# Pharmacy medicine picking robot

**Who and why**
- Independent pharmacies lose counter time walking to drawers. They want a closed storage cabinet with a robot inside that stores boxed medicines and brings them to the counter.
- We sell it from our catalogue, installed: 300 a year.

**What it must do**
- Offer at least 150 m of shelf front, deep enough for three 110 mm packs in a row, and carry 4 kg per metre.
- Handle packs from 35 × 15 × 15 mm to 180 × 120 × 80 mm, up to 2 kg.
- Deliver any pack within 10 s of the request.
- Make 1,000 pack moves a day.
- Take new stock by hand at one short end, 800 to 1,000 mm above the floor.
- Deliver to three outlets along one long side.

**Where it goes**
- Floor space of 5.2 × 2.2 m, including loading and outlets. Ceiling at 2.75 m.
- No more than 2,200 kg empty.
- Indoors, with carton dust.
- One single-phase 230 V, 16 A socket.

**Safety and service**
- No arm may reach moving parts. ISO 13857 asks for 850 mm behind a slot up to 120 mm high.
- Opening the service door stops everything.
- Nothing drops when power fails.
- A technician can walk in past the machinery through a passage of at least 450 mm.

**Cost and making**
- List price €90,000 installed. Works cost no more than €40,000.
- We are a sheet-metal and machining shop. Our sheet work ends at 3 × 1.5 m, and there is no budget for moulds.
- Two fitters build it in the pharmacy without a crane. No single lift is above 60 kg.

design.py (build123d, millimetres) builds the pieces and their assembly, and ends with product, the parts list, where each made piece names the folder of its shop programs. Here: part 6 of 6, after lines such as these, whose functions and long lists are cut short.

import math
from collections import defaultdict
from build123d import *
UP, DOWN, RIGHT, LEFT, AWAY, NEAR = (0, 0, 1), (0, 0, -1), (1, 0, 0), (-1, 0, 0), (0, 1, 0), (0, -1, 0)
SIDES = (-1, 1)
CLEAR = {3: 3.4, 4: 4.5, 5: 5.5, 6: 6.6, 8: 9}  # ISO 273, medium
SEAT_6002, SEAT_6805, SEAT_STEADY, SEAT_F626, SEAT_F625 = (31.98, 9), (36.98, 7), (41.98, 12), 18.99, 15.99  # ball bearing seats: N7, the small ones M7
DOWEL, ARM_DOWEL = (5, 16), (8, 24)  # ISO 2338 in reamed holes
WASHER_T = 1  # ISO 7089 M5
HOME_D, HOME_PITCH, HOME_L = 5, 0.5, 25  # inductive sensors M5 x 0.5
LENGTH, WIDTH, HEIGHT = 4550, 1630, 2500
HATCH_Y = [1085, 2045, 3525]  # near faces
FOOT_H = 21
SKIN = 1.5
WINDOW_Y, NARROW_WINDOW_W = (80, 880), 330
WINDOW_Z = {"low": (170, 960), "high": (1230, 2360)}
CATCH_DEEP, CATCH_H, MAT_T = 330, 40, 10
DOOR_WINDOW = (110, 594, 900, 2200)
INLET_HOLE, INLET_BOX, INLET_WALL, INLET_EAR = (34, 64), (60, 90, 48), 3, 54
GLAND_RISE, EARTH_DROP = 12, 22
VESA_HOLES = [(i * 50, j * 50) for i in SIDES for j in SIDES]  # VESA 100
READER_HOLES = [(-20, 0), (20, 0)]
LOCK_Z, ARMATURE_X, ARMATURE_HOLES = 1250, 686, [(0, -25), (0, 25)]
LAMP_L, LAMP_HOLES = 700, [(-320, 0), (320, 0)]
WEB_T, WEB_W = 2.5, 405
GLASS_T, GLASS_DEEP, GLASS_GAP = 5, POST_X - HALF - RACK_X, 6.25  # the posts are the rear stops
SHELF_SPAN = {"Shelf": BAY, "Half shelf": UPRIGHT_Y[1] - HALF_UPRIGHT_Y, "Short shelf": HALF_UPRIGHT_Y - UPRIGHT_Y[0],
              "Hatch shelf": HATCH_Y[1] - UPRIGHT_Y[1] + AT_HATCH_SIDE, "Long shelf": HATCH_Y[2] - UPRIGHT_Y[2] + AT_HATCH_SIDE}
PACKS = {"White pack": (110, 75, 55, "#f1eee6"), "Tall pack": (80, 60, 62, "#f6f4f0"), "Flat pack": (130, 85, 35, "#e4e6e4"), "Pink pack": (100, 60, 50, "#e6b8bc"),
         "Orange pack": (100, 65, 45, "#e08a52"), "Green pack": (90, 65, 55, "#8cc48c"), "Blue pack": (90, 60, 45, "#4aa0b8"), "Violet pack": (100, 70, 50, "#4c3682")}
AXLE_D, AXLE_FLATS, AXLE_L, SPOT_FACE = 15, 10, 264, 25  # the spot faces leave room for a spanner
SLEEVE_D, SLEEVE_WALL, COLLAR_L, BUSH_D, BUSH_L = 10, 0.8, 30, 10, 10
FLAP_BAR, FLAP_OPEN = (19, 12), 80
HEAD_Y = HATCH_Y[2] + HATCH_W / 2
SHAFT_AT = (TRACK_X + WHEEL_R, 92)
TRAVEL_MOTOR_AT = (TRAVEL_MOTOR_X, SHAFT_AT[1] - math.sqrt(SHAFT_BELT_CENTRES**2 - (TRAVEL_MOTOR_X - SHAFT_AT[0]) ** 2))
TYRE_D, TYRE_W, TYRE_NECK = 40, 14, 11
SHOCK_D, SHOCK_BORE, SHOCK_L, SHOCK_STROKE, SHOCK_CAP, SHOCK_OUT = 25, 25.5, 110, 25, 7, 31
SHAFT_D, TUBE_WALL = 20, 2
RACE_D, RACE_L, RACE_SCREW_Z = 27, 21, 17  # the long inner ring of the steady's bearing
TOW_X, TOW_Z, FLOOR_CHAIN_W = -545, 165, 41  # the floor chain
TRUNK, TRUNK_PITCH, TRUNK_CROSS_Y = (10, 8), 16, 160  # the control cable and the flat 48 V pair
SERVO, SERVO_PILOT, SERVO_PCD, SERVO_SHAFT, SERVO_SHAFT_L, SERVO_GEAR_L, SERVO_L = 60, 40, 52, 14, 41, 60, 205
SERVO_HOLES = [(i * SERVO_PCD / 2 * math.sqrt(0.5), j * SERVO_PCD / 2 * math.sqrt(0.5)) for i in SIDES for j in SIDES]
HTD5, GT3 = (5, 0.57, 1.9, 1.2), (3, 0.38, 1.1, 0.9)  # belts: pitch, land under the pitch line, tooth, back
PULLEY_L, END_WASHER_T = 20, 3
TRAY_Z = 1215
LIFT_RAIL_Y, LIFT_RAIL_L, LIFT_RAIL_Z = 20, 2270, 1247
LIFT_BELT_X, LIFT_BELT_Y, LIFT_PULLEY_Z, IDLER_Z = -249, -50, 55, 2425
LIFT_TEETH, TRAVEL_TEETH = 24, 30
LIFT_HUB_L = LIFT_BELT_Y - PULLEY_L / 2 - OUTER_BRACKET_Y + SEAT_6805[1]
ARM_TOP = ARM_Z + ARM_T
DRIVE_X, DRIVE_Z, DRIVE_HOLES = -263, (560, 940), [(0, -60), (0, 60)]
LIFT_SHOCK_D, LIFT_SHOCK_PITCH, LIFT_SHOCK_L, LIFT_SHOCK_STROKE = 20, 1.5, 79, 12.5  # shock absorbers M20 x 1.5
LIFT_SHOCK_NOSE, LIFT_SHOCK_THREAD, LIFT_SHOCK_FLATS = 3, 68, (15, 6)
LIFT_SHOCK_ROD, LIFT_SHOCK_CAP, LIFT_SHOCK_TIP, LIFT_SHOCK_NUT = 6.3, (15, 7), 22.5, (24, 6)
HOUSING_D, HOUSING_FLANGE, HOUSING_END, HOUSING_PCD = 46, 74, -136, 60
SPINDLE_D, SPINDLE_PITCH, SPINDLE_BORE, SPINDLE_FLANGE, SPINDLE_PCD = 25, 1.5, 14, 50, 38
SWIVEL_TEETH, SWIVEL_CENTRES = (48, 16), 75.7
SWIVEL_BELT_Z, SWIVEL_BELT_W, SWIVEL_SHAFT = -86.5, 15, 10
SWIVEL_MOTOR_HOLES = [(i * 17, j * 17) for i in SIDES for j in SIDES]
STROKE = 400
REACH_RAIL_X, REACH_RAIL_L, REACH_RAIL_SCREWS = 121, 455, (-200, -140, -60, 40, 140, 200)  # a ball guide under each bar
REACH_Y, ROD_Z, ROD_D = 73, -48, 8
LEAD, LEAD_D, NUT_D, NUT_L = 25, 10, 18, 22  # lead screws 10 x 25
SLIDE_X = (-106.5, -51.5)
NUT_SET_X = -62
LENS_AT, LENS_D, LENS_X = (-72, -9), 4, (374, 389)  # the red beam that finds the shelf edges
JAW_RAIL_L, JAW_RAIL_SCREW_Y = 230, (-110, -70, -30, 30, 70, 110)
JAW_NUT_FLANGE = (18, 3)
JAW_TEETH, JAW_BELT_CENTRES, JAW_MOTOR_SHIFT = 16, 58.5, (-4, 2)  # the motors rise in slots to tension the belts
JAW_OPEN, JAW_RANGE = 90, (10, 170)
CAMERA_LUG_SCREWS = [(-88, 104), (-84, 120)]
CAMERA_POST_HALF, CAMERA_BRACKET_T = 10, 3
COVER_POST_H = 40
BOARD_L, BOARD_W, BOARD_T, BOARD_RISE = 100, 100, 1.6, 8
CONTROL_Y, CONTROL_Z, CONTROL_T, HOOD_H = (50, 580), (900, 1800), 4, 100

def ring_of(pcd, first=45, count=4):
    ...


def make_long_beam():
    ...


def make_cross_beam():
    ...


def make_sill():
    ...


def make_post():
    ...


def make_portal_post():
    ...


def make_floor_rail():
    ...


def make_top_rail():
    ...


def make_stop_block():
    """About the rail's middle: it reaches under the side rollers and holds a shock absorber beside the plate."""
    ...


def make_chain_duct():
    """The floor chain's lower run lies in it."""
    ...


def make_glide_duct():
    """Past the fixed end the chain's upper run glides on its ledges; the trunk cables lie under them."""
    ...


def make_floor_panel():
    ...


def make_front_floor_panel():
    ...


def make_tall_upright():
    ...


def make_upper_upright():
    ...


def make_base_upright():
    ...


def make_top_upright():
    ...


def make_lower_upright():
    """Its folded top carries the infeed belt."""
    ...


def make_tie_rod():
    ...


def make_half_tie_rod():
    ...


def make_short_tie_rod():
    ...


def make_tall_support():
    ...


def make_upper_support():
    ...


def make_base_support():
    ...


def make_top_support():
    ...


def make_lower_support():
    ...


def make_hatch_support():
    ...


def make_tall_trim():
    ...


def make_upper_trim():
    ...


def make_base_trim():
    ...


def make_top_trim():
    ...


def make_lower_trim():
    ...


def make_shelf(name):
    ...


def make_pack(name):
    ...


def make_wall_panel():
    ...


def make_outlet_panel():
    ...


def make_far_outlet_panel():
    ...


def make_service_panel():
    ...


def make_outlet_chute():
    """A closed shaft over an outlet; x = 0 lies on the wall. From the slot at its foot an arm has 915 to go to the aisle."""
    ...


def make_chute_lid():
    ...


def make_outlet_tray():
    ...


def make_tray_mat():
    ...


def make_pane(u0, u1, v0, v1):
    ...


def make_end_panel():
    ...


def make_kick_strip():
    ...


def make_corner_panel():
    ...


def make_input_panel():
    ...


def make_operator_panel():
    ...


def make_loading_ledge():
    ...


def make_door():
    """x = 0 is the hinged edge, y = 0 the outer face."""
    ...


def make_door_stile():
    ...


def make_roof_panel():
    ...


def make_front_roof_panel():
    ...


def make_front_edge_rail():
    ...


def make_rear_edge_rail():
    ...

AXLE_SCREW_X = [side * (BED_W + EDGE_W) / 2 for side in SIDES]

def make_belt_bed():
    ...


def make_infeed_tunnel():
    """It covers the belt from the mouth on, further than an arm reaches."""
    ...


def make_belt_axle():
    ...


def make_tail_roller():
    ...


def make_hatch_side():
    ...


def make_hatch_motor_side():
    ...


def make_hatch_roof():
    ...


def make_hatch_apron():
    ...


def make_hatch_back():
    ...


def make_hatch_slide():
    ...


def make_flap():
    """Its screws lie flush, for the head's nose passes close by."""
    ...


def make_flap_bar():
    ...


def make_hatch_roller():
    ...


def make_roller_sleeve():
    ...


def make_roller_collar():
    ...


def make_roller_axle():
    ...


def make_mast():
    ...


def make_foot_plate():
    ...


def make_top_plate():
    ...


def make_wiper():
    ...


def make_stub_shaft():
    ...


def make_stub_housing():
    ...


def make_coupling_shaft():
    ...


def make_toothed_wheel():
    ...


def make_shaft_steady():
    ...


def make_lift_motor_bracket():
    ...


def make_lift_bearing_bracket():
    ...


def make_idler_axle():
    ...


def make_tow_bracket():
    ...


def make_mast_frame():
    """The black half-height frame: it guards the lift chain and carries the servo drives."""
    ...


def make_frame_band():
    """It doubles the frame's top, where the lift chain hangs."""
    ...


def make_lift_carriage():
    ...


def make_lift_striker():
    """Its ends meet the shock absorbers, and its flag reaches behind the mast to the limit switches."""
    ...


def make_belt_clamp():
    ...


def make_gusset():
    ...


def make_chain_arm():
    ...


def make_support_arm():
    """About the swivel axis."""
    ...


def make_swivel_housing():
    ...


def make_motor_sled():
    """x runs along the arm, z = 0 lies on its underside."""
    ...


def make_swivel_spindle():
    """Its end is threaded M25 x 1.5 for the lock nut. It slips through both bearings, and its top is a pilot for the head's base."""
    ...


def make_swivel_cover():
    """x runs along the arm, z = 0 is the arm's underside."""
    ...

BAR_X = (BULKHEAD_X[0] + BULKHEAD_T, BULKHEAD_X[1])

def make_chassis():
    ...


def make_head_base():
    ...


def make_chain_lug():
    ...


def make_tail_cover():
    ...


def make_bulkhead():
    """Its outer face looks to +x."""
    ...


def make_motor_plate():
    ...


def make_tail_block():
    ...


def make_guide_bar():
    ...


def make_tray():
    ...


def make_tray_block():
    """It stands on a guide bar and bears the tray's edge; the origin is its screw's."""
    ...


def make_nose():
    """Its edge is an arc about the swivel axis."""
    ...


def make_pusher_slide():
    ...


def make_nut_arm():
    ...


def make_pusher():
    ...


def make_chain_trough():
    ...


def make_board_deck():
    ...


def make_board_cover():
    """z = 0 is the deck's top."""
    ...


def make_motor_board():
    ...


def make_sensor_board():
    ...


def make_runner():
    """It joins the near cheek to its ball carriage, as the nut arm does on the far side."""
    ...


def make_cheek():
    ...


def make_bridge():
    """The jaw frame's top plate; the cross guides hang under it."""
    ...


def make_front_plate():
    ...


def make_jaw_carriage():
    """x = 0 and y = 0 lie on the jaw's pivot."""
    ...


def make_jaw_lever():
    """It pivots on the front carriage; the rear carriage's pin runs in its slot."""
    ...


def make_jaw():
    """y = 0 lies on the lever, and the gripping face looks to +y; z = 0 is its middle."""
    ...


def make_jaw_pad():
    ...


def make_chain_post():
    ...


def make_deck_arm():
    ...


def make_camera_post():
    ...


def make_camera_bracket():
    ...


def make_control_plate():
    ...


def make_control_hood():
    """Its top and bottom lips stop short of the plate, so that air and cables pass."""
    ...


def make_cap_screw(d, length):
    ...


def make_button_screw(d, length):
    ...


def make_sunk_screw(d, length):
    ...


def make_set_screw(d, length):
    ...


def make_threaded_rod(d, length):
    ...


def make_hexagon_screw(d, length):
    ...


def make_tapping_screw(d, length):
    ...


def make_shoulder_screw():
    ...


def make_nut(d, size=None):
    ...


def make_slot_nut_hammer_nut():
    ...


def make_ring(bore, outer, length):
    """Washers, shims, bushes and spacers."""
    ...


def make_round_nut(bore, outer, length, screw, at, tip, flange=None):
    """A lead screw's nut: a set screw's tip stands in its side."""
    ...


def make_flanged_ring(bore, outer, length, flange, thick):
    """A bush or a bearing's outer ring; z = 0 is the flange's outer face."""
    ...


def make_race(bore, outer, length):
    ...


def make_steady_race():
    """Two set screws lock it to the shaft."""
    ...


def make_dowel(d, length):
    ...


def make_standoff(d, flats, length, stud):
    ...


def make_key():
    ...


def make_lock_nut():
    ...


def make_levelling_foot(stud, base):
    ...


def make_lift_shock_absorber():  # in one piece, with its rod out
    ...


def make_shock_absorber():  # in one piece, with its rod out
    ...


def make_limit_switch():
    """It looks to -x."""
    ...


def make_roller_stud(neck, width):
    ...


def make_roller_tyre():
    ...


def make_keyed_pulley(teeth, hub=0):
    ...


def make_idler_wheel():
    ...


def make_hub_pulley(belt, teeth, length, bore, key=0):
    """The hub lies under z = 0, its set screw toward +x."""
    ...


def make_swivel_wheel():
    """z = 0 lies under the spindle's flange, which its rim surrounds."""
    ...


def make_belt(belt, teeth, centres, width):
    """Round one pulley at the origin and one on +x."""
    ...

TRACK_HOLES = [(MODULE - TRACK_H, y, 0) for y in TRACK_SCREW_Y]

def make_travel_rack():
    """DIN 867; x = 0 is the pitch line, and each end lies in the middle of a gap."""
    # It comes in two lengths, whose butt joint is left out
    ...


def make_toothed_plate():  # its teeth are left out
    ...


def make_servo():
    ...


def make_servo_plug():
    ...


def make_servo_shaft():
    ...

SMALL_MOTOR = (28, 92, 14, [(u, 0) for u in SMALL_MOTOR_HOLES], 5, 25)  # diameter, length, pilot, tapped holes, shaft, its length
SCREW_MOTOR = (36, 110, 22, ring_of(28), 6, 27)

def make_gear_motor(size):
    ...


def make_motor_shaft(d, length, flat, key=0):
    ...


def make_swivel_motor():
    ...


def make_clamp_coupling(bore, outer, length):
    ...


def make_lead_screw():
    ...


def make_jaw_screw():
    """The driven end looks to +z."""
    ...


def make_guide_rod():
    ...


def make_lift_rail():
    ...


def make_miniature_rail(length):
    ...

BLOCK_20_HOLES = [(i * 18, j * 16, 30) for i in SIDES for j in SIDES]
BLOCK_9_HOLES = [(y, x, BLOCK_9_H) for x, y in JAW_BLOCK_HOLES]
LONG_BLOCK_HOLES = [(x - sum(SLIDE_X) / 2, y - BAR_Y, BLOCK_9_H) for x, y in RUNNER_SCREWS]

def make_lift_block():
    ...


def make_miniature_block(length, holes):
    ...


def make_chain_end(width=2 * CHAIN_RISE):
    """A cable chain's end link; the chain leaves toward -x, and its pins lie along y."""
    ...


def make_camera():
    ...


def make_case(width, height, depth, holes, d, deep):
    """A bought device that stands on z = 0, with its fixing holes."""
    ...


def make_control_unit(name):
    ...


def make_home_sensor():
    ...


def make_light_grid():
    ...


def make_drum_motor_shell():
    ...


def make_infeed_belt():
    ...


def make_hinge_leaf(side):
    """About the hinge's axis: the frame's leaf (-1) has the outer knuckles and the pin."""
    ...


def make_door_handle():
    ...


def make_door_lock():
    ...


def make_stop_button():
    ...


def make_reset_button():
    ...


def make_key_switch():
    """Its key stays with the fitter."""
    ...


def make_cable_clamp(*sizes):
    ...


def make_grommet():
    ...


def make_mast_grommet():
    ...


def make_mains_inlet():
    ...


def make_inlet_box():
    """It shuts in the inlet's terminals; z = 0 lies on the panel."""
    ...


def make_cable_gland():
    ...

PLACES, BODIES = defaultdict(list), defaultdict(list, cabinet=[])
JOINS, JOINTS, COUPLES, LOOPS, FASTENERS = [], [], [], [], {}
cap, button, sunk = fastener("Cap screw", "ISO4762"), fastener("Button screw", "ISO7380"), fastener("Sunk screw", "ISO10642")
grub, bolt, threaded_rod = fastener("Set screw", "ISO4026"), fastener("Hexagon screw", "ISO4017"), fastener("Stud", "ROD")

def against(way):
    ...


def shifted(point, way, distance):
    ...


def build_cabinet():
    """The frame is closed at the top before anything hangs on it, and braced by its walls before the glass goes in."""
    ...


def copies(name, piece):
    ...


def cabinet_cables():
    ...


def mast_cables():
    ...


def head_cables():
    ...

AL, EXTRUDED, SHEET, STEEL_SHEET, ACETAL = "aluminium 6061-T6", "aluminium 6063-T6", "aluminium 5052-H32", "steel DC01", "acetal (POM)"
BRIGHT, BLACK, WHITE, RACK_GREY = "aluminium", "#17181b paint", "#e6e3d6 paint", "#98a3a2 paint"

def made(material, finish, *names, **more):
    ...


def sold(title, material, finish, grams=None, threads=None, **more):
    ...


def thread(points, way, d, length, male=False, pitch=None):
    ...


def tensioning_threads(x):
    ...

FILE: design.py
def bought_pieces():
    insert_bearing = "sealed insert ball bearing 20 x 42, inner ring tapped for two set screws"
    origin = [(0, 0, 0)]
    servo = "servo motor 48 V 400 W, 1.27 N m, absolute encoder, 2 N m spring brake, planetary gearbox 4:1"
    roller = "track roller 40 x 14, polyurethane tyre, sealed bearings, eccentric stud M10"  # drawn concentric
    idler = "idler pulley HTD 5M, 24 teeth, two sealed bearings, bore 15"
    lift_guide = f"profile rail and carriage 20, standard, {LIFT_RAIL_L} long, 17.8 kN"
    jaw_guide = "profile rail and carriage miniature 9, standard, 230 long, 1.86 kN"
    reach_guide = "profile rail and carriage miniature 9, long, 455 long, 2.55 kN"
    lead = "lead screw 10 x 25 with machined ends and round polymer nut with a locking hole"
    jaw_lead = "lead screw 8 x 4, right and left hand, with two flanged polymer nuts with locking holes"
    swivel = "brushless angle gear motor 24 V 100 W, 13:1, 3.2 N m, 0.4 N m spring brake, encoder and controller"
    screw_motor = "planetary gear motor 36 mm, 24 V 60 W, 1500 rpm, 0.35 N m, encoder"
    jaw_motor = "planetary gear motor 28 mm, 24 V 60 W, 7:1, 1200 rpm, 0.35 N m, encoder"
    flap_motor = "planetary gear motor 28 mm, 24 V, 60 rpm, 0.6 N m, absolute angle sensor on the output"
    drum = "drum motor 40 x 210, 24 V 30 W, 95 rpm, 2 N m, encoder"
    hinge = "butt hinge 60 x 60 for profile 40"
    stop = "emergency stop button 22 mm, 40 mm head, twist release, 2 NC"
    belt = lambda title: sold(title, "rubber", "black rubber", flexible=True)
    pulley = lambda title, threads=None: sold("timing pulley " + title, "aluminium 6061", BRIGHT, threads=threads)
    standoff = lambda d, flats, length, stud: sold(f"male-female hexagon standoff M{d} x {length} + {stud}, {flats} across flats", "brass", "nickel",
                                                   threads=thread(origin, DOWN, d, stud, True) + thread([(0, 0, length)], DOWN, d, stud))
    return {
        **FASTENERS,
        **{name: sold(f"float glass shelf {GLASS_DEEP} x {span - WEB_T - 2 * GLASS_GAP:g} x {GLASS_T}, ground edges", "glass", "clear") for name, span in SHELF_SPAN.items()},
        **{name: sold(f"toughened glass {name.lower()}, 4 mm", "glass", "clear") for name in ("Low pane", "Narrow pane", "High pane", "Door pane")},
        **{name: sold(f"medicine carton {x} x {y} x {z}", "card", colour + " paint", 60, prop=True) for name, (x, y, z, colour) in PACKS.items()},
        "Nut M3": {"bought": "ISO4032 M3"},
        "Nut M4": {"bought": "ISO4032 M4"},
        "Nut M5": {"bought": "ISO4032 M5"},
        "Nut M6": {"bought": "ISO4032 M6"},
        "Nut M8": {"bought": "ISO4032 M8"},
        "Washer M5": {"bought": "ISO7089 M5"},
        **{name: {"bought": f"ISO2338 {d}x{length}"} for name, (d, length) in (("Dowel", DOWEL), ("Arm dowel", ARM_DOWEL))},
        "Stop pin": {"bought": "ISO2338 6x24"},
        "Flap pin": {"bought": "ISO2338 5x20"},
        "Tapping screw 2.9x9.5": {"bought": "TAPPING 2.9x9.5"},
        "Tapping screw 3.9x13": {"bought": "TAPPING 3.9x13"},
        **{f"Bearing {size} {ring}": {"bought": f"BEARING {size}"} for size in (6002, 6805) for ring in ("inner", "outer")},
        **{f"Bearing {size} {ring}": sold(f"flanged ball bearing {size}-2RS", "bearing steel", "steel") for size in ("F625", "F626") for ring in ("inner", "outer")},
        "Hammer nut": sold("hammer nut for profile 40, slot 8, M6, steel", "mild steel", "zinc steel", 4.6, thread([(0, 0, 2.2)], DOWN, 6, 7.2)),
        "Post foot": sold("steel machine foot, spindle M8, 80 long, plate 50, 5 kN", "zinc steel", "zinc steel", 50, thread([(0, 0, FOOT_H)], UP, 8, 80, True)),
        "Rail foot": sold("steel machine foot, spindle M8, 40 long, plate 40, 3 kN", "zinc steel", "zinc steel", 32, thread([(0, 0, FOOT_H)], UP, 8, 40, True)),
        "Lift shock absorber": sold("self-compensating hydraulic shock absorber M20 x 1.5, stroke 12.5, 41 J", "steel", "blackened steel", 150,
                                    thread([(0, 0, -LIFT_SHOCK_NOSE)], DOWN, LIFT_SHOCK_D, LIFT_SHOCK_THREAD, True, LIFT_SHOCK_PITCH)),
        "Lift absorber nut": sold("thin lock nut M20 x 1.5, 24 across flats", "steel", "blackened steel", threads=thread(origin, UP, LIFT_SHOCK_D, LIFT_SHOCK_NUT[1], pitch=LIFT_SHOCK_PITCH)),
        "Shock absorber": sold("self-compensating hydraulic shock absorber M25 x 1.5, stroke 25, 136 J", "steel", "blackened steel", 260, thread(origin, DOWN, SHOCK_D, SHOCK_L, True, 1.5)),
        "Absorber nut": sold("thin lock nut M25 x 1.5, 32 across flats", "steel", "blackened steel", threads=thread(origin, UP, SHOCK_D, 8, pitch=1.5)),
        "Limit switch": sold("inductive limit switch 40 x 26 x 12, 8 mm range on all metals, 24 V, normally closed", "PBT", "black plastic", 25),
        "Steady bearing outer": sold(insert_bearing, "bearing steel", "steel"),
        "Steady bearing inner": sold(insert_bearing, "bearing steel", "steel", threads=[hole for out in (LEFT, AWAY) for hole in thread([shifted((0, 0, RACE_SCREW_Z), out, RACE_D / 2)], against(out), 4, 4)]),
        "Chain end": sold("end link with tie comb, of a cable chain 18 x 18, radius 38", "PA6-GF30", "black plastic"),
        "Floor chain end": sold("end link with tie comb, of a gliding cable chain 18 x 37, radius 63", "PA6-GF30", "black plastic"),
        "Roller stud": sold(roller, "steel", "zinc steel", 45, thread(origin, DOWN, 10, 16, True)),
        "Roller tyre": sold(roller, "polyurethane", "#b9976a plastic", 50),
        "Idler sleeve": sold(idler, "bearing steel", "steel", 20),
        "Idler wheel": sold(idler, "aluminium 6061", BRIGHT, 70),
        "Servo gear motor": sold(servo, "steel and aluminium", BLACK, 2600, thread(SERVO_HOLES, DOWN, 5, 12)),
        "Servo shaft": sold(servo, "steel C45", "steel", 80, thread([(0, 0, SERVO_SHAFT_L)], DOWN, 5, 13)),
        "Servo plug": sold(servo, "brass", "nickel", 70),
        "Servo drive": sold("fieldbus servo drive 48 V, 12 A, 36 A peak, safe torque off, brake output", "aluminium", BLACK, 450, thread(DRIVE_HOLES, UP, 4, 8)),
        "End washer": sold("shaft end washer M5, 20 x 3, zinc steel", "mild steel", "zinc steel"),
        "Shaft key": sold("parallel key DIN6885 A 5 x 5 x 36, steel C45", "steel C45", "steel"),
        "Shaft coupling": sold("clamp coupling 36 x 50, bore 20", "aluminium 6061", BRIGHT),
        "Screw coupling": sold("flexible beam coupling 19 x 26 with clamp hubs, bore 6", "aluminium 6061", BRIGHT),
        "Travel pulley": pulley("HTD 5M, 30 teeth, 15 mm belt, bore 14 keyed, no hub"),
        "Lift pulley": pulley("HTD 5M, 24 teeth, 15 mm belt, bore 14 keyed, hub turned to 25 k6"),
        "Swivel wheel": pulley("HTD 5M, 48 teeth, 15 mm belt, bore 25, recessed web with four M4", thread(ring_of(SPINDLE_PCD), DOWN, 4, 13)),
        "Swivel pinion": pulley("HTD 5M, 16 teeth, 15 mm belt, bore 10 keyed, short hub", thread([(4.5, 0, -3.5)], RIGHT, 3, 5.5)),
        "Jaw pulley": pulley("GT3, 3 mm pitch, 16 teeth, 6 mm belt, bore 5, hub 15 with one set screw", thread([(2, 0, -3.5)], RIGHT, 3, 5.5)),
        "Travel rack": sold("gear rack module 2, 16 x 20, back tapped M5: a pair of lengths, 320 teeth each, cut for butting", "steel C45", "blackened steel", threads=thread(TRACK_HOLES, RIGHT, 5, 11)),
        "Shaft belt": belt("timing belt round-tooth 5 mm, 15 wide, endless, 550 long, 110 teeth"),
        "Lift belt": belt("timing belt round-tooth 5 mm, 15 wide, steel cords, open, 4860 long, 972 teeth"),
        "Swivel belt": belt("timing belt round-tooth 5 mm, 15 wide, high-torque, endless, 320 long"),
        "Jaw belt": belt("timing belt round-tooth 3 mm, GT3, 6 wide, endless, 165 long"),
        "Infeed belt": belt("conveyor belt 210 x 2, spliced endless"),
        "Toothed plate": sold("clamp plate for belt HTD 5M, 15 wide", "aluminium 6061", BRIGHT),
        "Lift rail": sold(lift_guide, "bearing steel", "ground steel", 5010),
        "Lift block": sold(lift_guide, "bearing steel", "ground steel", 300, thread(BLOCK_20_HOLES, DOWN, 5, 6)),
        "Jaw rail": sold(jaw_guide, "bearing steel", "ground steel", 85),
        "Jaw block": sold(jaw_guide, "bearing steel", "ground steel", 16, thread(BLOCK_9_HOLES, DOWN, 3, 3)),
        "Reach rail": sold(reach_guide, "bearing steel", "ground steel", 170),
        "Reach block": sold(reach_guide, "bearing steel", "ground steel", 26, thread(LONG_BLOCK_HOLES, DOWN, 3, 3)),
        "Lead screw": sold(lead, "stainless steel", "stainless steel", 240),
        "Lead nut": sold(lead, "acetal", "#d9c98a plastic"),
        "Jaw screw": sold(jaw_lead, "stainless steel", "stainless steel", 80),
        "Jaw nut": sold(jaw_lead, "acetal", "#d9c98a plastic"),
        "Jaw pin": sold("low-head shoulder screw 5 x 6, M4", "steel", "steel", threads=thread(origin, DOWN, 4, 8, True)),
        "Guide rod": sold("hardened and ground guide rod 8 x 460, ends tapped M4", "steel", "ground steel", threads=thread([(BAR_X[0], 0)], RIGHT, 4, 12) + thread([(BAR_X[1], 0)], LEFT, 4, 12)),
        "Rod bush": sold("polymer plain bush 8 x 10 x 10", "acetal", "grey plastic"),
        "Flap bush": sold("polymer flanged bush 5 x 7 x 6", "acetal", "grey plastic"),
        "Stop sleeve": sold("spacer sleeve 5.2 x 8.5 x 10", "steel", "zinc steel"),
        "Spindle shim": sold("shim ring 25 x 29 x 1", "steel", "steel"),
        "Bearing spacer": sold("ground spacer sleeve 25 x 29 x 27", "steel", "steel"),
        "Lock nut": sold("self-locking slotted round nut KM5, M25 x 1.5", "steel", "steel", threads=thread(origin, UP, SPINDLE_D, 7, pitch=1.5)),
        "Swivel gear motor": sold(swivel, "steel and aluminium", "steel", 720, thread(SWIVEL_MOTOR_HOLES, DOWN, 4, 8)),
        "Swivel motor shaft": sold(swivel, "steel C45", "steel", 26),
        "Screw gear motor": sold(screw_motor, "steel and zinc", "steel", 400, thread(SCREW_MOTOR[3], DOWN, 3, 7)),
        "Screw motor shaft": sold(screw_motor, "steel C45", "steel", 8),
        "Jaw gear motor": sold(jaw_motor, "steel and zinc", "steel", 260, thread(SMALL_MOTOR[3], DOWN, 3, 7)),
        "Jaw motor shaft": sold(jaw_motor, "steel C45", "steel", 5),
        "Flap gear motor": sold(flap_motor, "steel and zinc", BLACK, 190, thread(SMALL_MOTOR[3], DOWN, 3, 7)),
        "Flap motor shaft": sold(flap_motor, "steel C45", "steel", 5),
        "Drum motor axle": sold(drum, "steel", "steel"),
        "Drum motor shell": sold(drum, "steel", "zinc steel", 900),
        "Board standoff": standoff(3, 5.5, BOARD_RISE, 6),
        "Cover standoff": standoff(3, 5.5, COVER_POST_H, 6),
        "Hood standoff": standoff(4, 7, HOOD_H, 8),
        "Home sensor": sold("inductive sensor M5 x 0.5, 1.5 mm range on all metals, 24 V, NPN", "stainless steel", "steel", threads=thread(origin, DOWN, HOME_D, HOME_L, True, HOME_PITCH)),
        "Sensor nut": {"bought": f"ISO4035 M{HOME_D}x{HOME_PITCH}"},
        "Bracket spacer": sold("hexagon standoff M4 x 20, tapped through, 7 across flats", "brass", "nickel", threads=thread(origin, UP, 4, 2 * CAMERA_POST_HALF)),
        "Beam lens": sold("reflex fibre head with lens, smooth barrel 4 x 15", "stainless steel", "steel"),
        "Sensor amplifier": sold("fibre optic amplifier with display, red light, NPN, 24 V 1 W", "PC", "#5a1216 plastic", 25),
        "Camera": sold("code-reading camera with lamp, 24 V 3 W", "ABS", "white plastic", 110, thread([(x, -CAMERA_POST_HALF, z) for x, z in CAMERA_LUG_SCREWS], AWAY, 4, 2 * CAMERA_POST_HALF)),
        "Light grid": sold("measuring light grid frame 226 x 120, 24 V 3 W", "aluminium", BLACK, 450),
        "Code reader": sold("barcode reader 24 V 3 W", "ABS", "black plastic", 150, thread(READER_HOLES, UP, 4, 8)),
        "Touch screen": sold("touch screen 15 inch, 24 V 20 W, VESA 100", "ABS", "black plastic", 3200, thread(VESA_HOLES, UP, 4, 8)),
        "Light strip": sold("LED light bar 700 mm, 24 V 8 W", "aluminium", "white plastic", 250, thread(LAMP_HOLES, UP, 4, 8)),
        "Stop button": sold(stop, "PA6", "red plastic", 60, thread(origin, DOWN, 22, 12, True, 1.5)),
        "Key switch": sold("key switch 22 mm, spring return, 2 NO", "PA6", "black plastic", 50, thread(origin, DOWN, 22, 12, True, 1.5)),
        "Reset button": sold("reset push button 22 mm, 1 NO", "PA6", "blue plastic", 30, thread(origin, DOWN, 22, 12, True, 1.5)),
        **{name: sold(f"strain relief cable clamp for {d} mm, one screw M4", "PA6", "black plastic") for name, d in (("Lead clamp", 6), ("Mains clamp", 7), ("Trunk clamp", "10 and 8"))},
        "Mast grommet": sold("round grommet for a hole 12 in a 10 mm wall, bore 9", "rubber", "black rubber"),
        "Grommet": sold("oval grommet for a slot 56 x 18 in 3 mm sheet", "rubber", "black rubber"),
        "Frame earth lug": sold("toothed ring terminal M6 for the earth wire", "copper", "tin"),
        "Lock armature": sold("armature plate with coded tag for the guard lock", "steel", "zinc steel", 200, thread(ARMATURE_HOLES, UP, 4, 8)),
        "Stop button ring": sold("fixing ring M22 x 1.5", "PA6", "black plastic", 3, thread(origin, UP, 22, 6, pitch=1.5)),
        "Mains inlet": sold("mains inlet IEC C20 with two-pole circuit breaker switch, 250 V 16 A, snap-in", "PA6", "black plastic", 60),
        "Inlet box": sold("flanged terminal box 60 x 90 x 48, flame retardant, entry M16", "PC", "light grey plastic", threads=thread([(0, GLAND_RISE, INLET_BOX[2])], DOWN, 16, 8, pitch=1.5)),
        "Cable gland": {"bought": "GLAND M16"},
        "Tray mat": sold("self-adhesive foam mat 322 x 278 x 10", "EPDM foam", "black rubber", 110),
        "Earth lug": sold("toothed ring terminal M4 for the earth wire", "copper", "tin"),
        "Door lock": sold("magnetic guard lock 500 N with two-channel door switch and escape release, 24 V 6 W", "aluminium", "yellow plastic", 400),
        "Door handle": sold("bow handle 120, M6", "PA6-GF30", "black plastic", threads=thread([(0, 0, i * 60) for i in SIDES], NEAR, 6, 12)),
        "Hinge frame leaf": sold(hinge, "stainless steel", "stainless steel"),
        "Hinge door leaf": sold(hinge, "stainless steel", "stainless steel"),
        "Servo supply": sold("enclosed power supply 230 V to 48 V 3200 W, 67 A, with mounting flanges", "aluminium", BRIGHT, 2800),
        "Control supply": sold("enclosed power supply 230 V to 24 V 600 W, 25 A, with mounting flanges", "aluminium", BRIGHT, 1100),
        "Computer": sold("fanless industrial computer with fieldbus and protected 24 V outputs, 24 V 40 W", "aluminium", "dark grey paint", 1500),
        "Buffer battery": sold("uninterruptible supply module 24 V 25 A with charger, lead battery and fused outputs", "steel", "grey paint", 2800),
        "Safety relay": sold("two-channel safety relay 24 V with reset input and delayed outputs", "PA6", "yellow plastic", 400),
        "Drive contactors": sold("two DC contactors in series, two poles of 80 A each, mirror contacts, 24 V coils", "PA6", "grey plastic", 1100),
        "Fuse block": sold("fuse block 58 V, six ways: 70 A, three of 7.5 A, 5 A, 2 A", "PA6", "black plastic", 120),
        "Braking resistor": sold("braking chopper with resistor, 48 V, 100 W, 2 kW for a second", "aluminium", BRIGHT, 200),
    }


def drive(joint, motor, shaft, copy, rated, peak, speed, brake=False):
    return {"joint": joint, "by": [f"{motor}-{copy}", f"{shaft}-{copy}"], "rated": rated, "peak": peak, "speed": speed, "brake": brake}


def jaws(opening, pinch=0):
    return {"front grip": (opening - JAW_OPEN) / 2, "rear grip": (opening - JAW_OPEN) / 2 + pinch}


if __name__ == "__main__":
    order = build_cabinet()
    assembly = Compound(children=[
        *copies("Floor rail", make_floor_rail()),  # Floor rail
        *copies("Travel rack", make_travel_rack()),  # Travel rack
        *copies("Shock absorber", make_shock_absorber()),  # Shock absorber
        *copies("Absorber nut", make_nut(SHOCK_D, (32, 8))),  # Absorber nut
        *copies("Sill", make_sill()),  # Sill
        *copies("Long beam", make_long_beam()),  # Long beam
        *copies("Post", make_post()),  # Post
        *copies("Portal post", make_portal_post()),  # Portal post
        *copies("Post foot", make_levelling_foot(80, 50)),  # Post foot
        *copies("Nut M8", make_nut(8)),  # Nut M8
        *copies("Rail foot", make_levelling_foot(40, 40)),  # Rail foot
        *copies("Front floor panel", make_front_floor_panel()),  # Front floor panel
        *copies("Floor panel", make_floor_panel()),  # Floor panel
        *copies("Stop block", make_stop_block()),  # Stop block
        *copies("Lift shock absorber", make_lift_shock_absorber()),  # Lift shock absorber
        *copies("Lift absorber nut", make_nut(LIFT_SHOCK_D, LIFT_SHOCK_NUT)),  # Lift absorber nut
        *copies("Chain duct", make_chain_duct()),  # Chain duct
        *copies("Glide duct", make_glide_duct()),  # Glide duct
        *copies("Floor chain end", make_chain_end(FLOOR_CHAIN_W)),  # Floor chain end
        *copies("Tapping screw 2.9x9.5", make_tapping_screw(2.9, 9.5)),  # Tapping screw 2.9x9.5
        *copies("Chain end", make_chain_end()),  # Chain end
        *copies("Trunk clamp", make_cable_clamp(*TRUNK)),  # Trunk clamp
        *copies("Tapping screw 3.9x13", make_tapping_screw(3.9, 13)),  # Tapping screw 3.9x13
        *copies("Lower upright", make_lower_upright()),  # Lower upright
        *copies("Tie rod", make_tie_rod()),  # Tie rod
        *copies("Half tie rod", make_half_tie_rod()),  # Half tie rod
        *copies("Short tie rod", make_short_tie_rod()),  # Short tie rod
        *copies("Lower support", make_lower_support()),  # Lower support
        *copies("Hammer nut", make_slot_nut_hammer_nut()),  # Hammer nut
        *copies("Tall upright", make_tall_upright()),  # Tall upright
        *copies("Tall support", make_tall_support()),  # Tall support
        *copies("Base upright", make_base_upright()),  # Base upright
        *copies("Base support", make_base_support()),  # Base support
        *copies("Top upright", make_top_upright()),  # Top upright
        *copies("Top support", make_top_support()),  # Top support
        *copies("Front edge rail", make_front_edge_rail()),  # Front edge rail
        *copies("Belt bed", make_belt_bed()),  # Belt bed
        *copies("Rear edge rail", make_rear_edge_rail()),  # Rear edge rail
        *copies("Tail roller", make_tail_roller()),  # Tail roller
        *copies("Bearing 6002 inner", make_ring(15, 20.4, 9)),  # Bearing 6002 inner
        *copies("Bearing 6002 outer", make_race(20.6, 32, 9)),  # Bearing 6002 outer
        *copies("Belt axle", make_belt_axle()),  # Belt axle
        *copies("Drum motor axle", make_belt_axle()),  # Drum motor axle
        *copies("Drum motor shell", make_drum_motor_shell()),  # Drum motor shell
        *copies("Nut M6", make_nut(6)),  # Nut M6
        *copies("Infeed belt", make_infeed_belt()),  # Infeed belt
        *copies("Light grid", make_light_grid()),  # Light grid
        *copies("Infeed tunnel", make_infeed_tunnel()),  # Infeed tunnel
        *copies("Upper upright", make_upper_upright()),  # Upper upright
        *copies("Upper support", make_upper_support()),  # Upper support
        *copies("Hatch side", make_hatch_side()),  # Hatch side
        *copies("Hatch apron", make_hatch_apron()),  # Hatch apron
        *copies("Hatch roof", make_hatch_roof()),  # Hatch roof
        *copies("Hatch motor side", make_hatch_motor_side()),  # Hatch motor side
        *copies("Hatch back", make_hatch_back()),  # Hatch back
        *copies("Hatch slide", make_hatch_slide()),  # Hatch slide
        *copies("Hatch support", make_hatch_support()),  # Hatch support
        *copies("Hatch roller", make_hatch_roller()),  # Hatch roller
        *copies("Rod bush", make_ring(ROD_D + 0.08, BUSH_D + 0.08, BUSH_L)),  # Rod bush
        *copies("Roller axle", make_roller_axle()),  # Roller axle
        *copies("Roller sleeve", make_roller_sleeve()),  # Roller sleeve
        *copies("Roller collar", make_roller_collar()),  # Roller collar
        *copies("Flap bush", make_flanged_ring(5.1, 7.08, 6, 11, 3)),  # Flap bush
        *copies("Flap bar", make_flap_bar()),  # Flap bar
        *copies("Flap pin", make_dowel(5, 20)),  # Flap pin
        *copies("Flap gear motor", make_gear_motor(SMALL_MOTOR)),  # Flap gear motor
        *copies("Flap motor shaft", make_motor_shaft(*SMALL_MOTOR[4:], 15)),  # Flap motor shaft
        *copies("Flap", make_flap()),  # Flap
        *copies("Control plate", make_control_plate()),  # Control plate
        *copies("Servo supply", make_control_unit("Servo supply")),  # Servo supply
        *copies("Control supply", make_control_unit("Control supply")),  # Control supply
        *copies("Computer", make_control_unit("Computer")),  # Computer
        *copies("Buffer battery", make_control_unit("Buffer battery")),  # Buffer battery
        *copies("Safety relay", make_control_unit("Safety relay")),  # Safety relay
        *copies("Drive contactors", make_control_unit("Drive contactors")),  # Drive contactors
        *copies("Braking resistor", make_control_unit("Braking resistor")),  # Braking resistor
        *copies("Fuse block", make_control_unit("Fuse block")),  # Fuse block
        *copies("Earth lug", make_ring(4.3, 9, 0.8)),  # Earth lug
        *copies("Mains clamp", make_cable_clamp(7)),  # Mains clamp
        *copies("Board standoff", make_standoff(3, 5.5, BOARD_RISE, 6)),  # Board standoff
        *copies("Motor board", make_motor_board()),  # Motor board
        *copies("Hood standoff", make_standoff(4, 7, HOOD_H, 8)),  # Hood standoff
        *copies("Control hood", make_control_hood()),  # Control hood
        *copies("Frame earth lug", make_ring(6.4, 14, SKIN)),  # Frame earth lug
        *copies("Door lock", make_door_lock()),  # Door lock
        *copies("Shelf", make_shelf("Shelf")),  # Shelf
        *copies("White pack", make_pack("White pack")),  # White pack
        *copies("Tall pack", make_pack("Tall pack")),  # Tall pack
        *copies("Violet pack", make_pack("Violet pack")),  # Violet pack
        *copies("Orange pack", make_pack("Orange pack")),  # Orange pack
        *copies("Pink pack", make_pack("Pink pack")),  # Pink pack
        *copies("Blue pack", make_pack("Blue pack")),  # Blue pack
        *copies("Flat pack", make_pack("Flat pack")),  # Flat pack
        *copies("Green pack", make_pack("Green pack")),  # Green pack
        *copies("Hatch shelf", make_shelf("Hatch shelf")),  # Hatch shelf
        *copies("Short shelf", make_shelf("Short shelf")),  # Short shelf
        *copies("Half shelf", make_shelf("Half shelf")),  # Half shelf
        *copies("Long shelf", make_shelf("Long shelf")),  # Long shelf
        *copies("Lower trim", make_lower_trim()),  # Lower trim
        *copies("Tall trim", make_tall_trim()),  # Tall trim
        *copies("Base trim", make_base_trim()),  # Base trim
        *copies("Upper trim", make_upper_trim()),  # Upper trim
        *copies("Top trim", make_top_trim()),  # Top trim
        *copies("Foot plate", make_foot_plate()),  # Foot plate
        *copies("Dowel", make_dowel(*DOWEL)),  # Dowel
        *copies("Arm dowel", make_dowel(*ARM_DOWEL)),  # Arm dowel
        *copies("Limit switch", make_limit_switch()),  # Limit switch
        *copies("Washer M5", make_ring(5.3, 10, WASHER_T)),  # Washer M5
        *copies("Mast", make_mast()),  # Mast
        *copies("Lift motor bracket", make_lift_motor_bracket()),  # Lift motor bracket
        *copies("Lift bearing bracket", make_lift_bearing_bracket()),  # Lift bearing bracket
        *copies("Servo plug", make_servo_plug()),  # Servo plug
        *copies("Servo gear motor", make_servo()),  # Servo gear motor
        *copies("Servo shaft", make_servo_shaft()),  # Servo shaft
        *copies("Lift pulley", make_keyed_pulley(LIFT_TEETH, LIFT_HUB_L)),  # Lift pulley
        *copies("End washer", make_ring(5.3, 20, END_WASHER_T)),  # End washer
        *copies("Stub shaft", make_stub_shaft()),  # Stub shaft
        *copies("Stub housing", make_stub_housing()),  # Stub housing
        *copies("Shaft key", make_key()),  # Shaft key
        *copies("Travel pulley", make_keyed_pulley(TRAVEL_TEETH)),  # Travel pulley
        *copies("Toothed wheel", make_toothed_wheel()),  # Toothed wheel
        *copies("Shaft belt", make_belt(HTD5, (TRAVEL_TEETH, TRAVEL_TEETH), math.dist(SHAFT_AT, TRAVEL_MOTOR_AT), 15)),  # Shaft belt
        *copies("Roller tyre", make_roller_tyre()),  # Roller tyre
        *copies("Roller stud", make_roller_stud(TYRE_NECK, TYRE_W)),  # Roller stud
        *copies("Wiper", make_wiper()),  # Wiper
        *copies("Tow bracket", make_tow_bracket()),  # Tow bracket
        *copies("Shaft coupling", make_clamp_coupling(SHAFT_D, 36, 50)),  # Shaft coupling
        *copies("Coupling shaft", make_coupling_shaft()),  # Coupling shaft
        *copies("Shaft steady", make_shaft_steady()),  # Shaft steady
        *copies("Steady bearing outer", make_race(RACE_D + 0.2, 42, 12)),  # Steady bearing outer
        *copies("Steady bearing inner", make_steady_race()),  # Steady bearing inner
        *copies("Lift rail", make_lift_rail()),  # Lift rail
        *copies("Lift block", make_lift_block()),  # Lift block
        *copies("Top plate", make_top_plate()),  # Top plate
        *copies("Idler axle", make_idler_axle()),  # Idler axle
        *copies("Idler sleeve", make_race(AXLE_D, 20, PULLEY_L)),  # Idler sleeve
        *copies("Idler wheel", make_idler_wheel()),  # Idler wheel
        *copies("Lift carriage", make_lift_carriage()),  # Lift carriage
        *copies("Lift striker", make_lift_striker()),  # Lift striker
        *copies("Support arm", make_support_arm()),  # Support arm
        *copies("Gusset", make_gusset()),  # Gusset
        *copies("Chain arm", make_chain_arm()),  # Chain arm
        *copies("Swivel housing", make_swivel_housing()),  # Swivel housing
        *copies("Bearing 6805 outer", make_race(29, 37, 7)),  # Bearing 6805 outer
        *copies("Bearing 6805 inner", make_ring(25, 28.8, 7)),  # Bearing 6805 inner
        *copies("Bearing spacer", make_ring(SPINDLE_D + 0.1, 28.8, ARM_TOP - HOUSING_END - 2 * SEAT_6805[1])),  # Bearing spacer
        *copies("Stop pin", make_dowel(6, 24)),  # Stop pin
        *copies("Home sensor", make_home_sensor()),  # Home sensor
        *copies("Sensor nut", make_nut(HOME_D, (8, 2.5))),  # Sensor nut
        *copies("Motor sled", make_motor_sled()),  # Motor sled
        *copies("Swivel gear motor", make_swivel_motor()),  # Swivel gear motor
        *copies("Swivel motor shaft", make_motor_shaft(SWIVEL_SHAFT, 35, 26, key=3)),  # Swivel motor shaft
        *copies("Swivel pinion", make_hub_pulley(HTD5, SWIVEL_TEETH[1], SWIVEL_BELT_W + 3, SWIVEL_SHAFT, key=3)),  # Swivel pinion
        *copies("Toothed plate", make_toothed_plate()),  # Toothed plate
        *copies("Lift belt", make_belt(HTD5, (LIFT_TEETH, LIFT_TEETH), IDLER_Z - LIFT_PULLEY_Z, 15)),  # Lift belt
        *copies("Belt clamp", make_belt_clamp()),  # Belt clamp
        *copies("Mast frame", make_mast_frame()),  # Mast frame
        *copies("Frame band", make_frame_band()),  # Frame band
        *copies("Nut M3", make_nut(3)),  # Nut M3
        *copies("Servo drive", make_case(52, 150, 40, DRIVE_HOLES, 4, 8)),  # Servo drive
        *copies("Swivel belt", make_belt(HTD5, SWIVEL_TEETH, SWIVEL_CENTRES, SWIVEL_BELT_W)),  # Swivel belt
        *copies("Chassis", make_chassis()),  # Chassis
        *copies("Head base", make_head_base()),  # Head base
        *copies("Chain lug", make_chain_lug()),  # Chain lug
        *copies("Tail cover", make_tail_cover()),  # Tail cover
        *copies("Swivel spindle", make_swivel_spindle()),  # Swivel spindle
        *copies("Swivel wheel", make_swivel_wheel()),  # Swivel wheel
        *copies("Stop sleeve", make_ring(5.2, 8.5, 10)),  # Stop sleeve
        *copies("Nut M5", make_nut(5)),  # Nut M5
        *copies("Grommet", make_grommet()),  # Grommet
        *copies("Mast grommet", make_mast_grommet()),  # Mast grommet
        *copies("Sensor amplifier", make_case(70, 16, 12, [(-29, 0), (29, 0)], CLEAR[3], 12)),  # Sensor amplifier
        *copies("Chain trough", make_chain_trough()),  # Chain trough
        *copies("Bulkhead", make_bulkhead()),  # Bulkhead
        *copies("Bearing F626 outer", make_flanged_ring(10.4, 19, 6, 22, 1.5)),  # Bearing F626 outer
        *copies("Bearing F626 inner", make_ring(6, 10.2, 6)),  # Bearing F626 inner
        *copies("Guide bar", make_guide_bar()),  # Guide bar
        *copies("Reach rail", make_miniature_rail(REACH_RAIL_L)),  # Reach rail
        *copies("Reach block", make_miniature_block(39.9, LONG_BLOCK_HOLES)),  # Reach block
        *copies("Tray block", make_tray_block()),  # Tray block
        *copies("Guide rod", make_guide_rod()),  # Guide rod
        *copies("Pusher slide", make_pusher_slide()),  # Pusher slide
        *copies("Lead nut", make_round_nut(LEAD_D, NUT_D, NUT_L, 4, SLIDE_X[1] - NUT_SET_X, 6)),  # Lead nut
        *copies("Lead screw", make_lead_screw()),  # Lead screw
        *copies("Nut arm", make_nut_arm()),  # Nut arm
        *copies("Motor plate", make_motor_plate()),  # Motor plate
        *copies("Screw gear motor", make_gear_motor(SCREW_MOTOR)),  # Screw gear motor
        *copies("Screw motor shaft", make_motor_shaft(*SCREW_MOTOR[4:], 0)),  # Screw motor shaft

        *copies("Screw coupling", make_clamp_coupling(6, 19, 26)),  # Screw coupling
        *copies("Tail block", make_tail_block()),  # Tail block
        *copies("Board deck", make_board_deck()),  # Board deck
        *copies("Cover standoff", make_standoff(3, 5.5, COVER_POST_H, 6)),  # Cover standoff
        *copies("Board cover", make_board_cover()),  # Board cover
        *copies("Tray", make_tray()),  # Tray
        *copies("Pusher", make_pusher()),  # Pusher
        *copies("Bridge", make_bridge()),  # Bridge
        *copies("Deck arm", make_deck_arm()),  # Deck arm
        *copies("Jaw rail", make_miniature_rail(JAW_RAIL_L)),  # Jaw rail
        *copies("Jaw screw", make_jaw_screw()),  # Jaw screw
        *copies("Jaw carriage", make_jaw_carriage()),  # Jaw carriage
        *copies("Jaw nut", make_round_nut(8, 14, 20, 3, 10, 5, JAW_NUT_FLANGE)),  # Jaw nut
        *copies("Jaw block", make_miniature_block(28.9, BLOCK_9_HOLES)),  # Jaw block
        *copies("Cheek", make_cheek()),  # Cheek
        *copies("Bearing F625 outer", make_flanged_ring(8.6, 16, 5, 18, 1)),  # Bearing F625 outer
        *copies("Bearing F625 inner", make_ring(5, 8.4, 5)),  # Bearing F625 inner
        *copies("Jaw gear motor", make_gear_motor(SMALL_MOTOR)),  # Jaw gear motor
        *copies("Jaw motor shaft", make_motor_shaft(*SMALL_MOTOR[4:], 15)),  # Jaw motor shaft
        *copies("Chain post", make_chain_post()),  # Chain post
        *copies("Runner", make_runner()),  # Runner
        *copies("Jaw pulley", make_hub_pulley(GT3, JAW_TEETH, 9, 5)),  # Jaw pulley
        *copies("Jaw belt", make_belt(GT3, (JAW_TEETH, JAW_TEETH), JAW_BELT_CENTRES, 6)),  # Jaw belt
        *copies("Jaw lever", make_jaw_lever()),  # Jaw lever
        *copies("Jaw", make_jaw()),  # Jaw
        *copies("Jaw pad", make_jaw_pad()),  # Jaw pad
        *copies("Jaw pin", make_shoulder_screw()),  # Jaw pin
        *copies("Front plate", make_front_plate()),  # Front plate
        *copies("Camera post", make_camera_post()),  # Camera post
        *copies("Camera bracket", make_camera_bracket()),  # Camera bracket
        *copies("Camera", make_camera()),  # Camera
        *copies("Bracket spacer", make_nut(4, (7, 2 * CAMERA_POST_HALF))),  # Bracket spacer
        *copies("Nose", make_nose()),  # Nose
        *copies("Beam lens", make_dowel(LENS_D, LENS_X[1] - LENS_X[0])),  # Beam lens
        *copies("Sensor board", make_sensor_board()),  # Sensor board
        *copies("Spindle shim", make_ring(SPINDLE_D + 0.1, 28.8, 1)),  # Spindle shim
        *copies("Lock nut", make_lock_nut()),  # Lock nut
        *copies("Swivel cover", make_swivel_cover()),  # Swivel cover
        *copies("Top rail", make_top_rail()),  # Top rail
        *copies("Cross beam", make_cross_beam()),  # Cross beam
        *copies("Service panel", make_service_panel()),  # Service panel
        *copies("Wall panel", make_wall_panel()),  # Wall panel
        *copies("Low pane", make_pane(*WINDOW_Y, *WINDOW_Z["low"])),  # Low pane
        *copies("High pane", make_pane(*WINDOW_Y, *WINDOW_Z["high"])),  # High pane
        *copies("Outlet panel", make_outlet_panel()),  # Outlet panel
        *copies("Far outlet panel", make_far_outlet_panel()),  # Far outlet panel
        *copies("Narrow pane", make_pane(0, NARROW_WINDOW_W, *WINDOW_Z["low"])),  # Narrow pane
        *copies("Outlet chute", make_outlet_chute()),  # Outlet chute
        *copies("Chute lid", make_chute_lid()),  # Chute lid
        *copies("Outlet tray", make_outlet_tray()),  # Outlet tray
        *copies("Tray mat", make_tray_mat()),  # Tray mat
        *copies("Kick strip", make_kick_strip()),  # Kick strip
        *copies("End panel", make_end_panel()),  # End panel
        *copies("Corner panel", make_corner_panel()),  # Corner panel
        *copies("Front roof panel", make_front_roof_panel()),  # Front roof panel
        *copies("Light strip", make_case(LAMP_L, 30, 12, LAMP_HOLES, 4, 8)),  # Light strip
        *copies("Roof panel", make_roof_panel()),  # Roof panel
        *copies("Input panel", make_input_panel()),  # Input panel
        *copies("Loading ledge", make_loading_ledge()),  # Loading ledge
        *copies("Code reader", make_case(60, 50, 45, READER_HOLES, 4, 8)),  # Code reader
        *copies("Operator panel", make_operator_panel()),  # Operator panel
        *copies("Touch screen", make_case(350, 290, 40, VESA_HOLES, 4, 8)),  # Touch screen
        *copies("Stop button", make_stop_button()),  # Stop button
        *copies("Reset button", make_reset_button()),  # Reset button
        *copies("Key switch", make_key_switch()),  # Key switch
        *copies("Stop button ring", make_ring(22, 29, 6)),  # Stop button ring
        *copies("Lead clamp", make_cable_clamp(6)),  # Lead clamp
        *copies("Nut M4", make_nut(4)),  # Nut M4
        *copies("Mains inlet", make_mains_inlet()),  # Mains inlet
        *copies("Inlet box", make_inlet_box()),  # Inlet box
        *copies("Cable gland", make_cable_gland()),  # Cable gland
        *copies("Door", make_door()),  # Door
        *copies("Door stile", make_door_stile()),  # Door stile
        *copies("Door pane", make_pane(*DOOR_WINDOW)),  # Door pane
        *copies("Door handle", make_door_handle()),  # Door handle
        *copies("Lock armature", make_case(24, 70, 18.5, ARMATURE_HOLES, 4, 8)),  # Lock armature
        *copies("Hinge frame leaf", make_hinge_leaf(-1)),  # Hinge frame leaf
        *copies("Hinge door leaf", make_hinge_leaf(1)),  # Hinge door leaf
        *copies("Stud M6x50", make_threaded_rod(6, 50)),  # Stud M6x50
        *copies("Button screw M3x6", make_button_screw(3, 6)),  # Button screw M3x6
        *copies("Button screw M3x8", make_button_screw(3, 8)),  # Button screw M3x8
        *copies("Button screw M3x10", make_button_screw(3, 10)),  # Button screw M3x10
        *copies("Button screw M3x12", make_button_screw(3, 12)),  # Button screw M3x12
        *copies("Button screw M3x16", make_button_screw(3, 16)),  # Button screw M3x16
        *copies("Button screw M3x20", make_button_screw(3, 20)),  # Button screw M3x20
        *copies("Button screw M4x6", make_button_screw(4, 6)),  # Button screw M4x6
        *copies("Button screw M4x8", make_button_screw(4, 8)),  # Button screw M4x8
        *copies("Button screw M4x10", make_button_screw(4, 10)),  # Button screw M4x10
        *copies("Button screw M4x12", make_button_screw(4, 12)),  # Button screw M4x12
        *copies("Button screw M4x20", make_button_screw(4, 20)),  # Button screw M4x20
        *copies("Button screw M5x12", make_button_screw(5, 12)),  # Button screw M5x12
        *copies("Button screw M5x25", make_button_screw(5, 25)),  # Button screw M5x25
        *copies("Button screw M6x12", make_button_screw(6, 12)),  # Button screw M6x12
        *copies("Button screw M6x14", make_button_screw(6, 14)),  # Button screw M6x14
        *copies("Cap screw M3x8", make_cap_screw(3, 8)),  # Cap screw M3x8
        *copies("Cap screw M3x14", make_cap_screw(3, 14)),  # Cap screw M3x14
        *copies("Cap screw M3x16", make_cap_screw(3, 16)),  # Cap screw M3x16
        *copies("Cap screw M4x16", make_cap_screw(4, 16)),  # Cap screw M4x16
        *copies("Cap screw M4x25", make_cap_screw(4, 25)),  # Cap screw M4x25
        *copies("Cap screw M5x12", make_cap_screw(5, 12)),  # Cap screw M5x12
        *copies("Cap screw M5x16", make_cap_screw(5, 16)),  # Cap screw M5x16
        *copies("Cap screw M5x20", make_cap_screw(5, 20)),  # Cap screw M5x20
        *copies("Cap screw M5x25", make_cap_screw(5, 25)),  # Cap screw M5x25
        *copies("Cap screw M5x40", make_cap_screw(5, 40)),  # Cap screw M5x40
        *copies("Cap screw M5x50", make_cap_screw(5, 50)),  # Cap screw M5x50
        *copies("Cap screw M6x14", make_cap_screw(6, 14)),  # Cap screw M6x14
        *copies("Cap screw M6x20", make_cap_screw(6, 20)),  # Cap screw M6x20
        *copies("Cap screw M8x30", make_cap_screw(8, 30)),  # Cap screw M8x30
        *copies("Cap screw M8x50", make_cap_screw(8, 50)),  # Cap screw M8x50
        *copies("Cap screw M8x80", make_cap_screw(8, 80)),  # Cap screw M8x80
        *copies("Hexagon screw M6x50", make_hexagon_screw(6, 50)),  # Hexagon screw M6x50
        *copies("Set screw M3x4", make_set_screw(3, 4)),  # Set screw M3x4
        *copies("Set screw M3x5", make_set_screw(3, 5)),  # Set screw M3x5
        *copies("Set screw M3x6", make_set_screw(3, 6)),  # Set screw M3x6
        *copies("Set screw M4x4", make_set_screw(4, 4)),  # Set screw M4x4
        *copies("Set screw M4x6", make_set_screw(4, 6)),  # Set screw M4x6
        *copies("Set screw M4x8", make_set_screw(4, 8)),  # Set screw M4x8
        *copies("Sunk screw M3x8", make_sunk_screw(3, 8)),  # Sunk screw M3x8
        *copies("Sunk screw M3x10", make_sunk_screw(3, 10)),  # Sunk screw M3x10
        *copies("Sunk screw M3x12", make_sunk_screw(3, 12)),  # Sunk screw M3x12
        *copies("Sunk screw M4x10", make_sunk_screw(4, 10)),  # Sunk screw M4x10
        *copies("Sunk screw M4x12", make_sunk_screw(4, 12)),  # Sunk screw M4x12
    ])

    product = {
        "name": "Pharmacy picking robot",
        "yearly": 300,
        "pieces": {
            **made(EXTRUDED, BRIGHT, "Long beam", "Cross beam", "Sill", "Post", "Floor rail", "Top rail", "Mast"),
            **made(EXTRUDED, BRIGHT, "Front edge rail", threads=tensioning_threads(AXLE_SCREW_X[1])),
            **made(EXTRUDED, BRIGHT, "Rear edge rail", threads=tensioning_threads(AXLE_SCREW_X[0])),
            **made("PVC", "#a9b3b2 plastic", "Tall trim", "Upper trim", "Lower trim", "Base trim", "Top trim", flexible=True),
            **made(EXTRUDED, "grey anodised aluminium", "Portal post"),
            **made("plywood", "#2e2d2b paint", "Floor panel", "Front floor panel"),
            **made(STEEL_SHEET, RACK_GREY, "Tall upright", "Upper upright", "Lower upright", "Base upright", "Top upright", "Tall support", "Upper support",
                   "Lower support", "Base support", "Top support", "Hatch support"),
            **made(STEEL_SHEET, WHITE, "Wall panel", "Outlet panel", "Far outlet panel", "Service panel", "End panel", "Corner panel", "Input panel", "Operator panel",
                   "Door", "Roof panel", "Front roof panel", "Control hood", "Infeed tunnel", "Outlet chute", "Chute lid", "Outlet tray"),
            **made(STEEL_SHEET, BLACK, "Kick strip", "Hatch side", "Hatch motor side", "Hatch roof", "Hatch apron", "Hatch back", "Hatch slide"),
            **made(EXTRUDED, "black anodised aluminium", "Chain duct", "Glide duct"),
            **made(SHEET, WHITE, "Loading ledge"),
            **made("mild steel S235", WHITE, "Door stile"),
            **made(SHEET, "#393633 paint", "Flap"),
            **made(SHEET, BLACK, "Mast frame", "Frame band", "Tow bracket", "Chassis", "Tail cover", "Chain trough", "Board cover", "Camera bracket"),
            **made(SHEET, "black anodised aluminium", "Belt bed"),
            **made(SHEET, BRIGHT, "Board deck", "Control plate", "Motor sled"),
            **made(AL, "black anodised aluminium", "Jaw", "Chain lug"),
            **made(AL, BRIGHT, "Stop block", "Tail roller", "Flap bar", "Foot plate", "Top plate", "Lift motor bracket", "Lift bearing bracket", "Stub housing", "Shaft steady", "Lift carriage", "Belt clamp",
                   "Gusset", "Chain arm", "Support arm", "Swivel housing", "Bulkhead", "Motor plate", "Tail block", "Guide bar", "Tray", "Pusher slide", "Nut arm", "Runner", "Head base", "Tray block",
                   "Cheek", "Bridge", "Front plate", "Jaw carriage", "Jaw lever", "Chain post", "Deck arm", "Camera post", "Lift striker"),
            **made(AL, "black anodised aluminium", "Roller sleeve"),
            **made(AL, BRIGHT, "Roller collar", "Tie rod", "Half tie rod", "Short tie rod"),
            **made("copper", "copper", "Hatch roller"),
            **made("stainless steel 303", "stainless steel", "Belt axle", "Idler axle", "Roller axle", "Swivel spindle", "Stub shaft"),
            **made("stainless steel 304", "stainless steel", "Coupling shaft"),
            **made("steel C45", "blackened steel", "Toothed wheel"),
            **made(ACETAL, "black plastic", "Wiper"),
            **made(ACETAL, "white plastic", "Pusher"),
            **made("PA12", "black plastic", "Swivel cover"),
            **made("PA12", "light grey plastic", "Nose"),
            **made("silicone", "light grey rubber", "Jaw pad"),
            **made("FR4", "green", "Motor board", "Sensor board"),
            **bought_pieces(),
        },
        "bodies": dict(BODIES),
        # Screws on moving bodies are set with threadlocker, which is not listed
        "joins": JOINS,
        "joints": JOINTS,
        "couples": COUPLES,
        "loops": LOOPS,
        "drives": [
            drive("travel", "Servo gear motor", "Servo shaft", 2, 190, 560, 1950, True),
            drive("lift", "Servo gear motor", "Servo shaft", 1, 250, 740, 1500, True),
            drive("swivel", "Swivel gear motor", "Swivel motor shaft", 1, 9, 14, 450, True),
            drive("reach", "Screw gear motor", "Screw motor shaft", 2, 55, 70, 600),
            drive("front grip", "Jaw gear motor", "Jaw motor shaft", 1, 280, 360, 75),
            drive("rear grip", "Jaw gear motor", "Jaw motor shaft", 2, 280, 360, 75),
            drive("pusher", "Screw gear motor", "Screw motor shaft", 1, 55, 70, 600),
            drive("infeed", "Drum motor axle", "Drum motor shell", 1, 2, 4, 570),
            *[drive(f"flap {k}", "Flap gear motor", "Flap motor shaft", k, 0.6, 1.2, 300) for k in (1, 2, 3)],
        ],
        "carries": [{"on": ["Tray-1"], "newtons": 20}, {"on": ["Shelf-1"], "newtons": 40}],
        "tools": [{"on": "Tray-1", "at": [200, HEAD_Y, TRAY_Z], "payload_kg": 2}],
        # 230 V, 8 A, 16 A peak: C20 inlet with breaker, in its box -> servo supply and control supply; earth wires go to lugs of their own on control plate, operator panel and frame.
        # 48 V, 67 A, for 22 A rated and 64 A peak: servo supply -> contactors (80 A) -> braking resistor, and 70 A fuse -> floor chain (2 x 10 mm2) -> both servo drives.
        # 24 V for motors, 25 A: control supply -> buffer battery -> contactors -> 5 A fuse -> boards on the control plate, and three 7.5 A fuses -> a pair of 1 mm2 each through the chains:
        # to the swivel motor, to the head board and, past it, to the jaw frame board (6.6 A peak each, plugs 10 A). The head board loops only the bus and the logic's core through.
        # 24 V for logic, never cut: buffer battery -> computer -> 2 A fuse -> a core of its own to every drive and board, so that encoders keep counting through a stop.
        # The control cable also carries the RS-485 pair, and as far as the servo drives their fieldbus and two safe-torque-off pairs.
        # Lift motor (11 A, 32 A peak) and its brake: lower servo drive, power lead; its absolute encoder: second lead. Travel motor: upper drive, alike; its limit switches: that drive's inputs.
        # Lift limit switches: a lead each through the mast to the lower drive's plug, where they lie in series with its safe-torque-off input; either one cuts the torque and drops the brake.
        # Key switch: one contact bridges these two over a pair of its own in the control cable, the other tells the computer, which then only lets the lift back off slowly.
        # Swivel motor (4.2 A, 6.5 A peak), brake and encoder: its own controller, from the lift chain; its home sensor plugs into it.
        # Pusher and reach motors (2.5 A, 3.3 A peak) with encoders and home sensors: head board, channels 1 and 2; its aux socket: sensor board (a bus node), which feeds and reads the beam's amplifier.
        # Jaw motors (2.5 A, 3.3 A peak) with encoders and home sensors: jaw frame board, whose current limit sets the grip, up to 20 N a pad; camera: its aux socket.
        # Drum motor (1.3 A) with encoder and the three flap motors (0.4 A) with absolute sensors: the two boards on the control plate, limited to twice these currents.
        # Screen, code reader, light grid and lights: computer. Stop button and door lock: two channels each to the safety relay, which has the drives brake, then opens the contactors
        # until the reset button is pressed. The ties that hold the long runs to the frame are left out
        "cables": cabinet_cables() + mast_cables() + head_cables(),
        "order": order,
        "show": [
            {"light": True, "seconds": 0.3},
            {"move": {"travel": -1316, "lift": -70, "swivel": 180, **jaws(100), "infeed": 720}, "seconds": 1.6},
            {"move": {"reach": 380}, "seconds": 0.7},
            {"move": jaws(70, 0.5), "seconds": 0.3},
            {"move": {"reach": 0}, "seconds": 0.7},
            {"move": {"travel": -700, "lift": 840}, "seconds": 1},
            {"move": {"travel": HATCH_Y[1] - HATCH_Y[2], "lift": 0, "swivel": 0}, "seconds": 1.4},
            {"move": {"flap 2": FLAP_OPEN, **jaws(JAW_OPEN)}, "seconds": 0.4},
            {"move": {"pusher": STROKE}, "seconds": 0.8},
            {"move": {"pusher": 0, "flap 2": 0, "travel": 0}, "seconds": 1.4},
        ],
        "spec": {"size": [WIDTH + CATCH_DEEP, None, HEIGHT], "grams": 1850000, "volts": 230, "watts": 1600},
    }
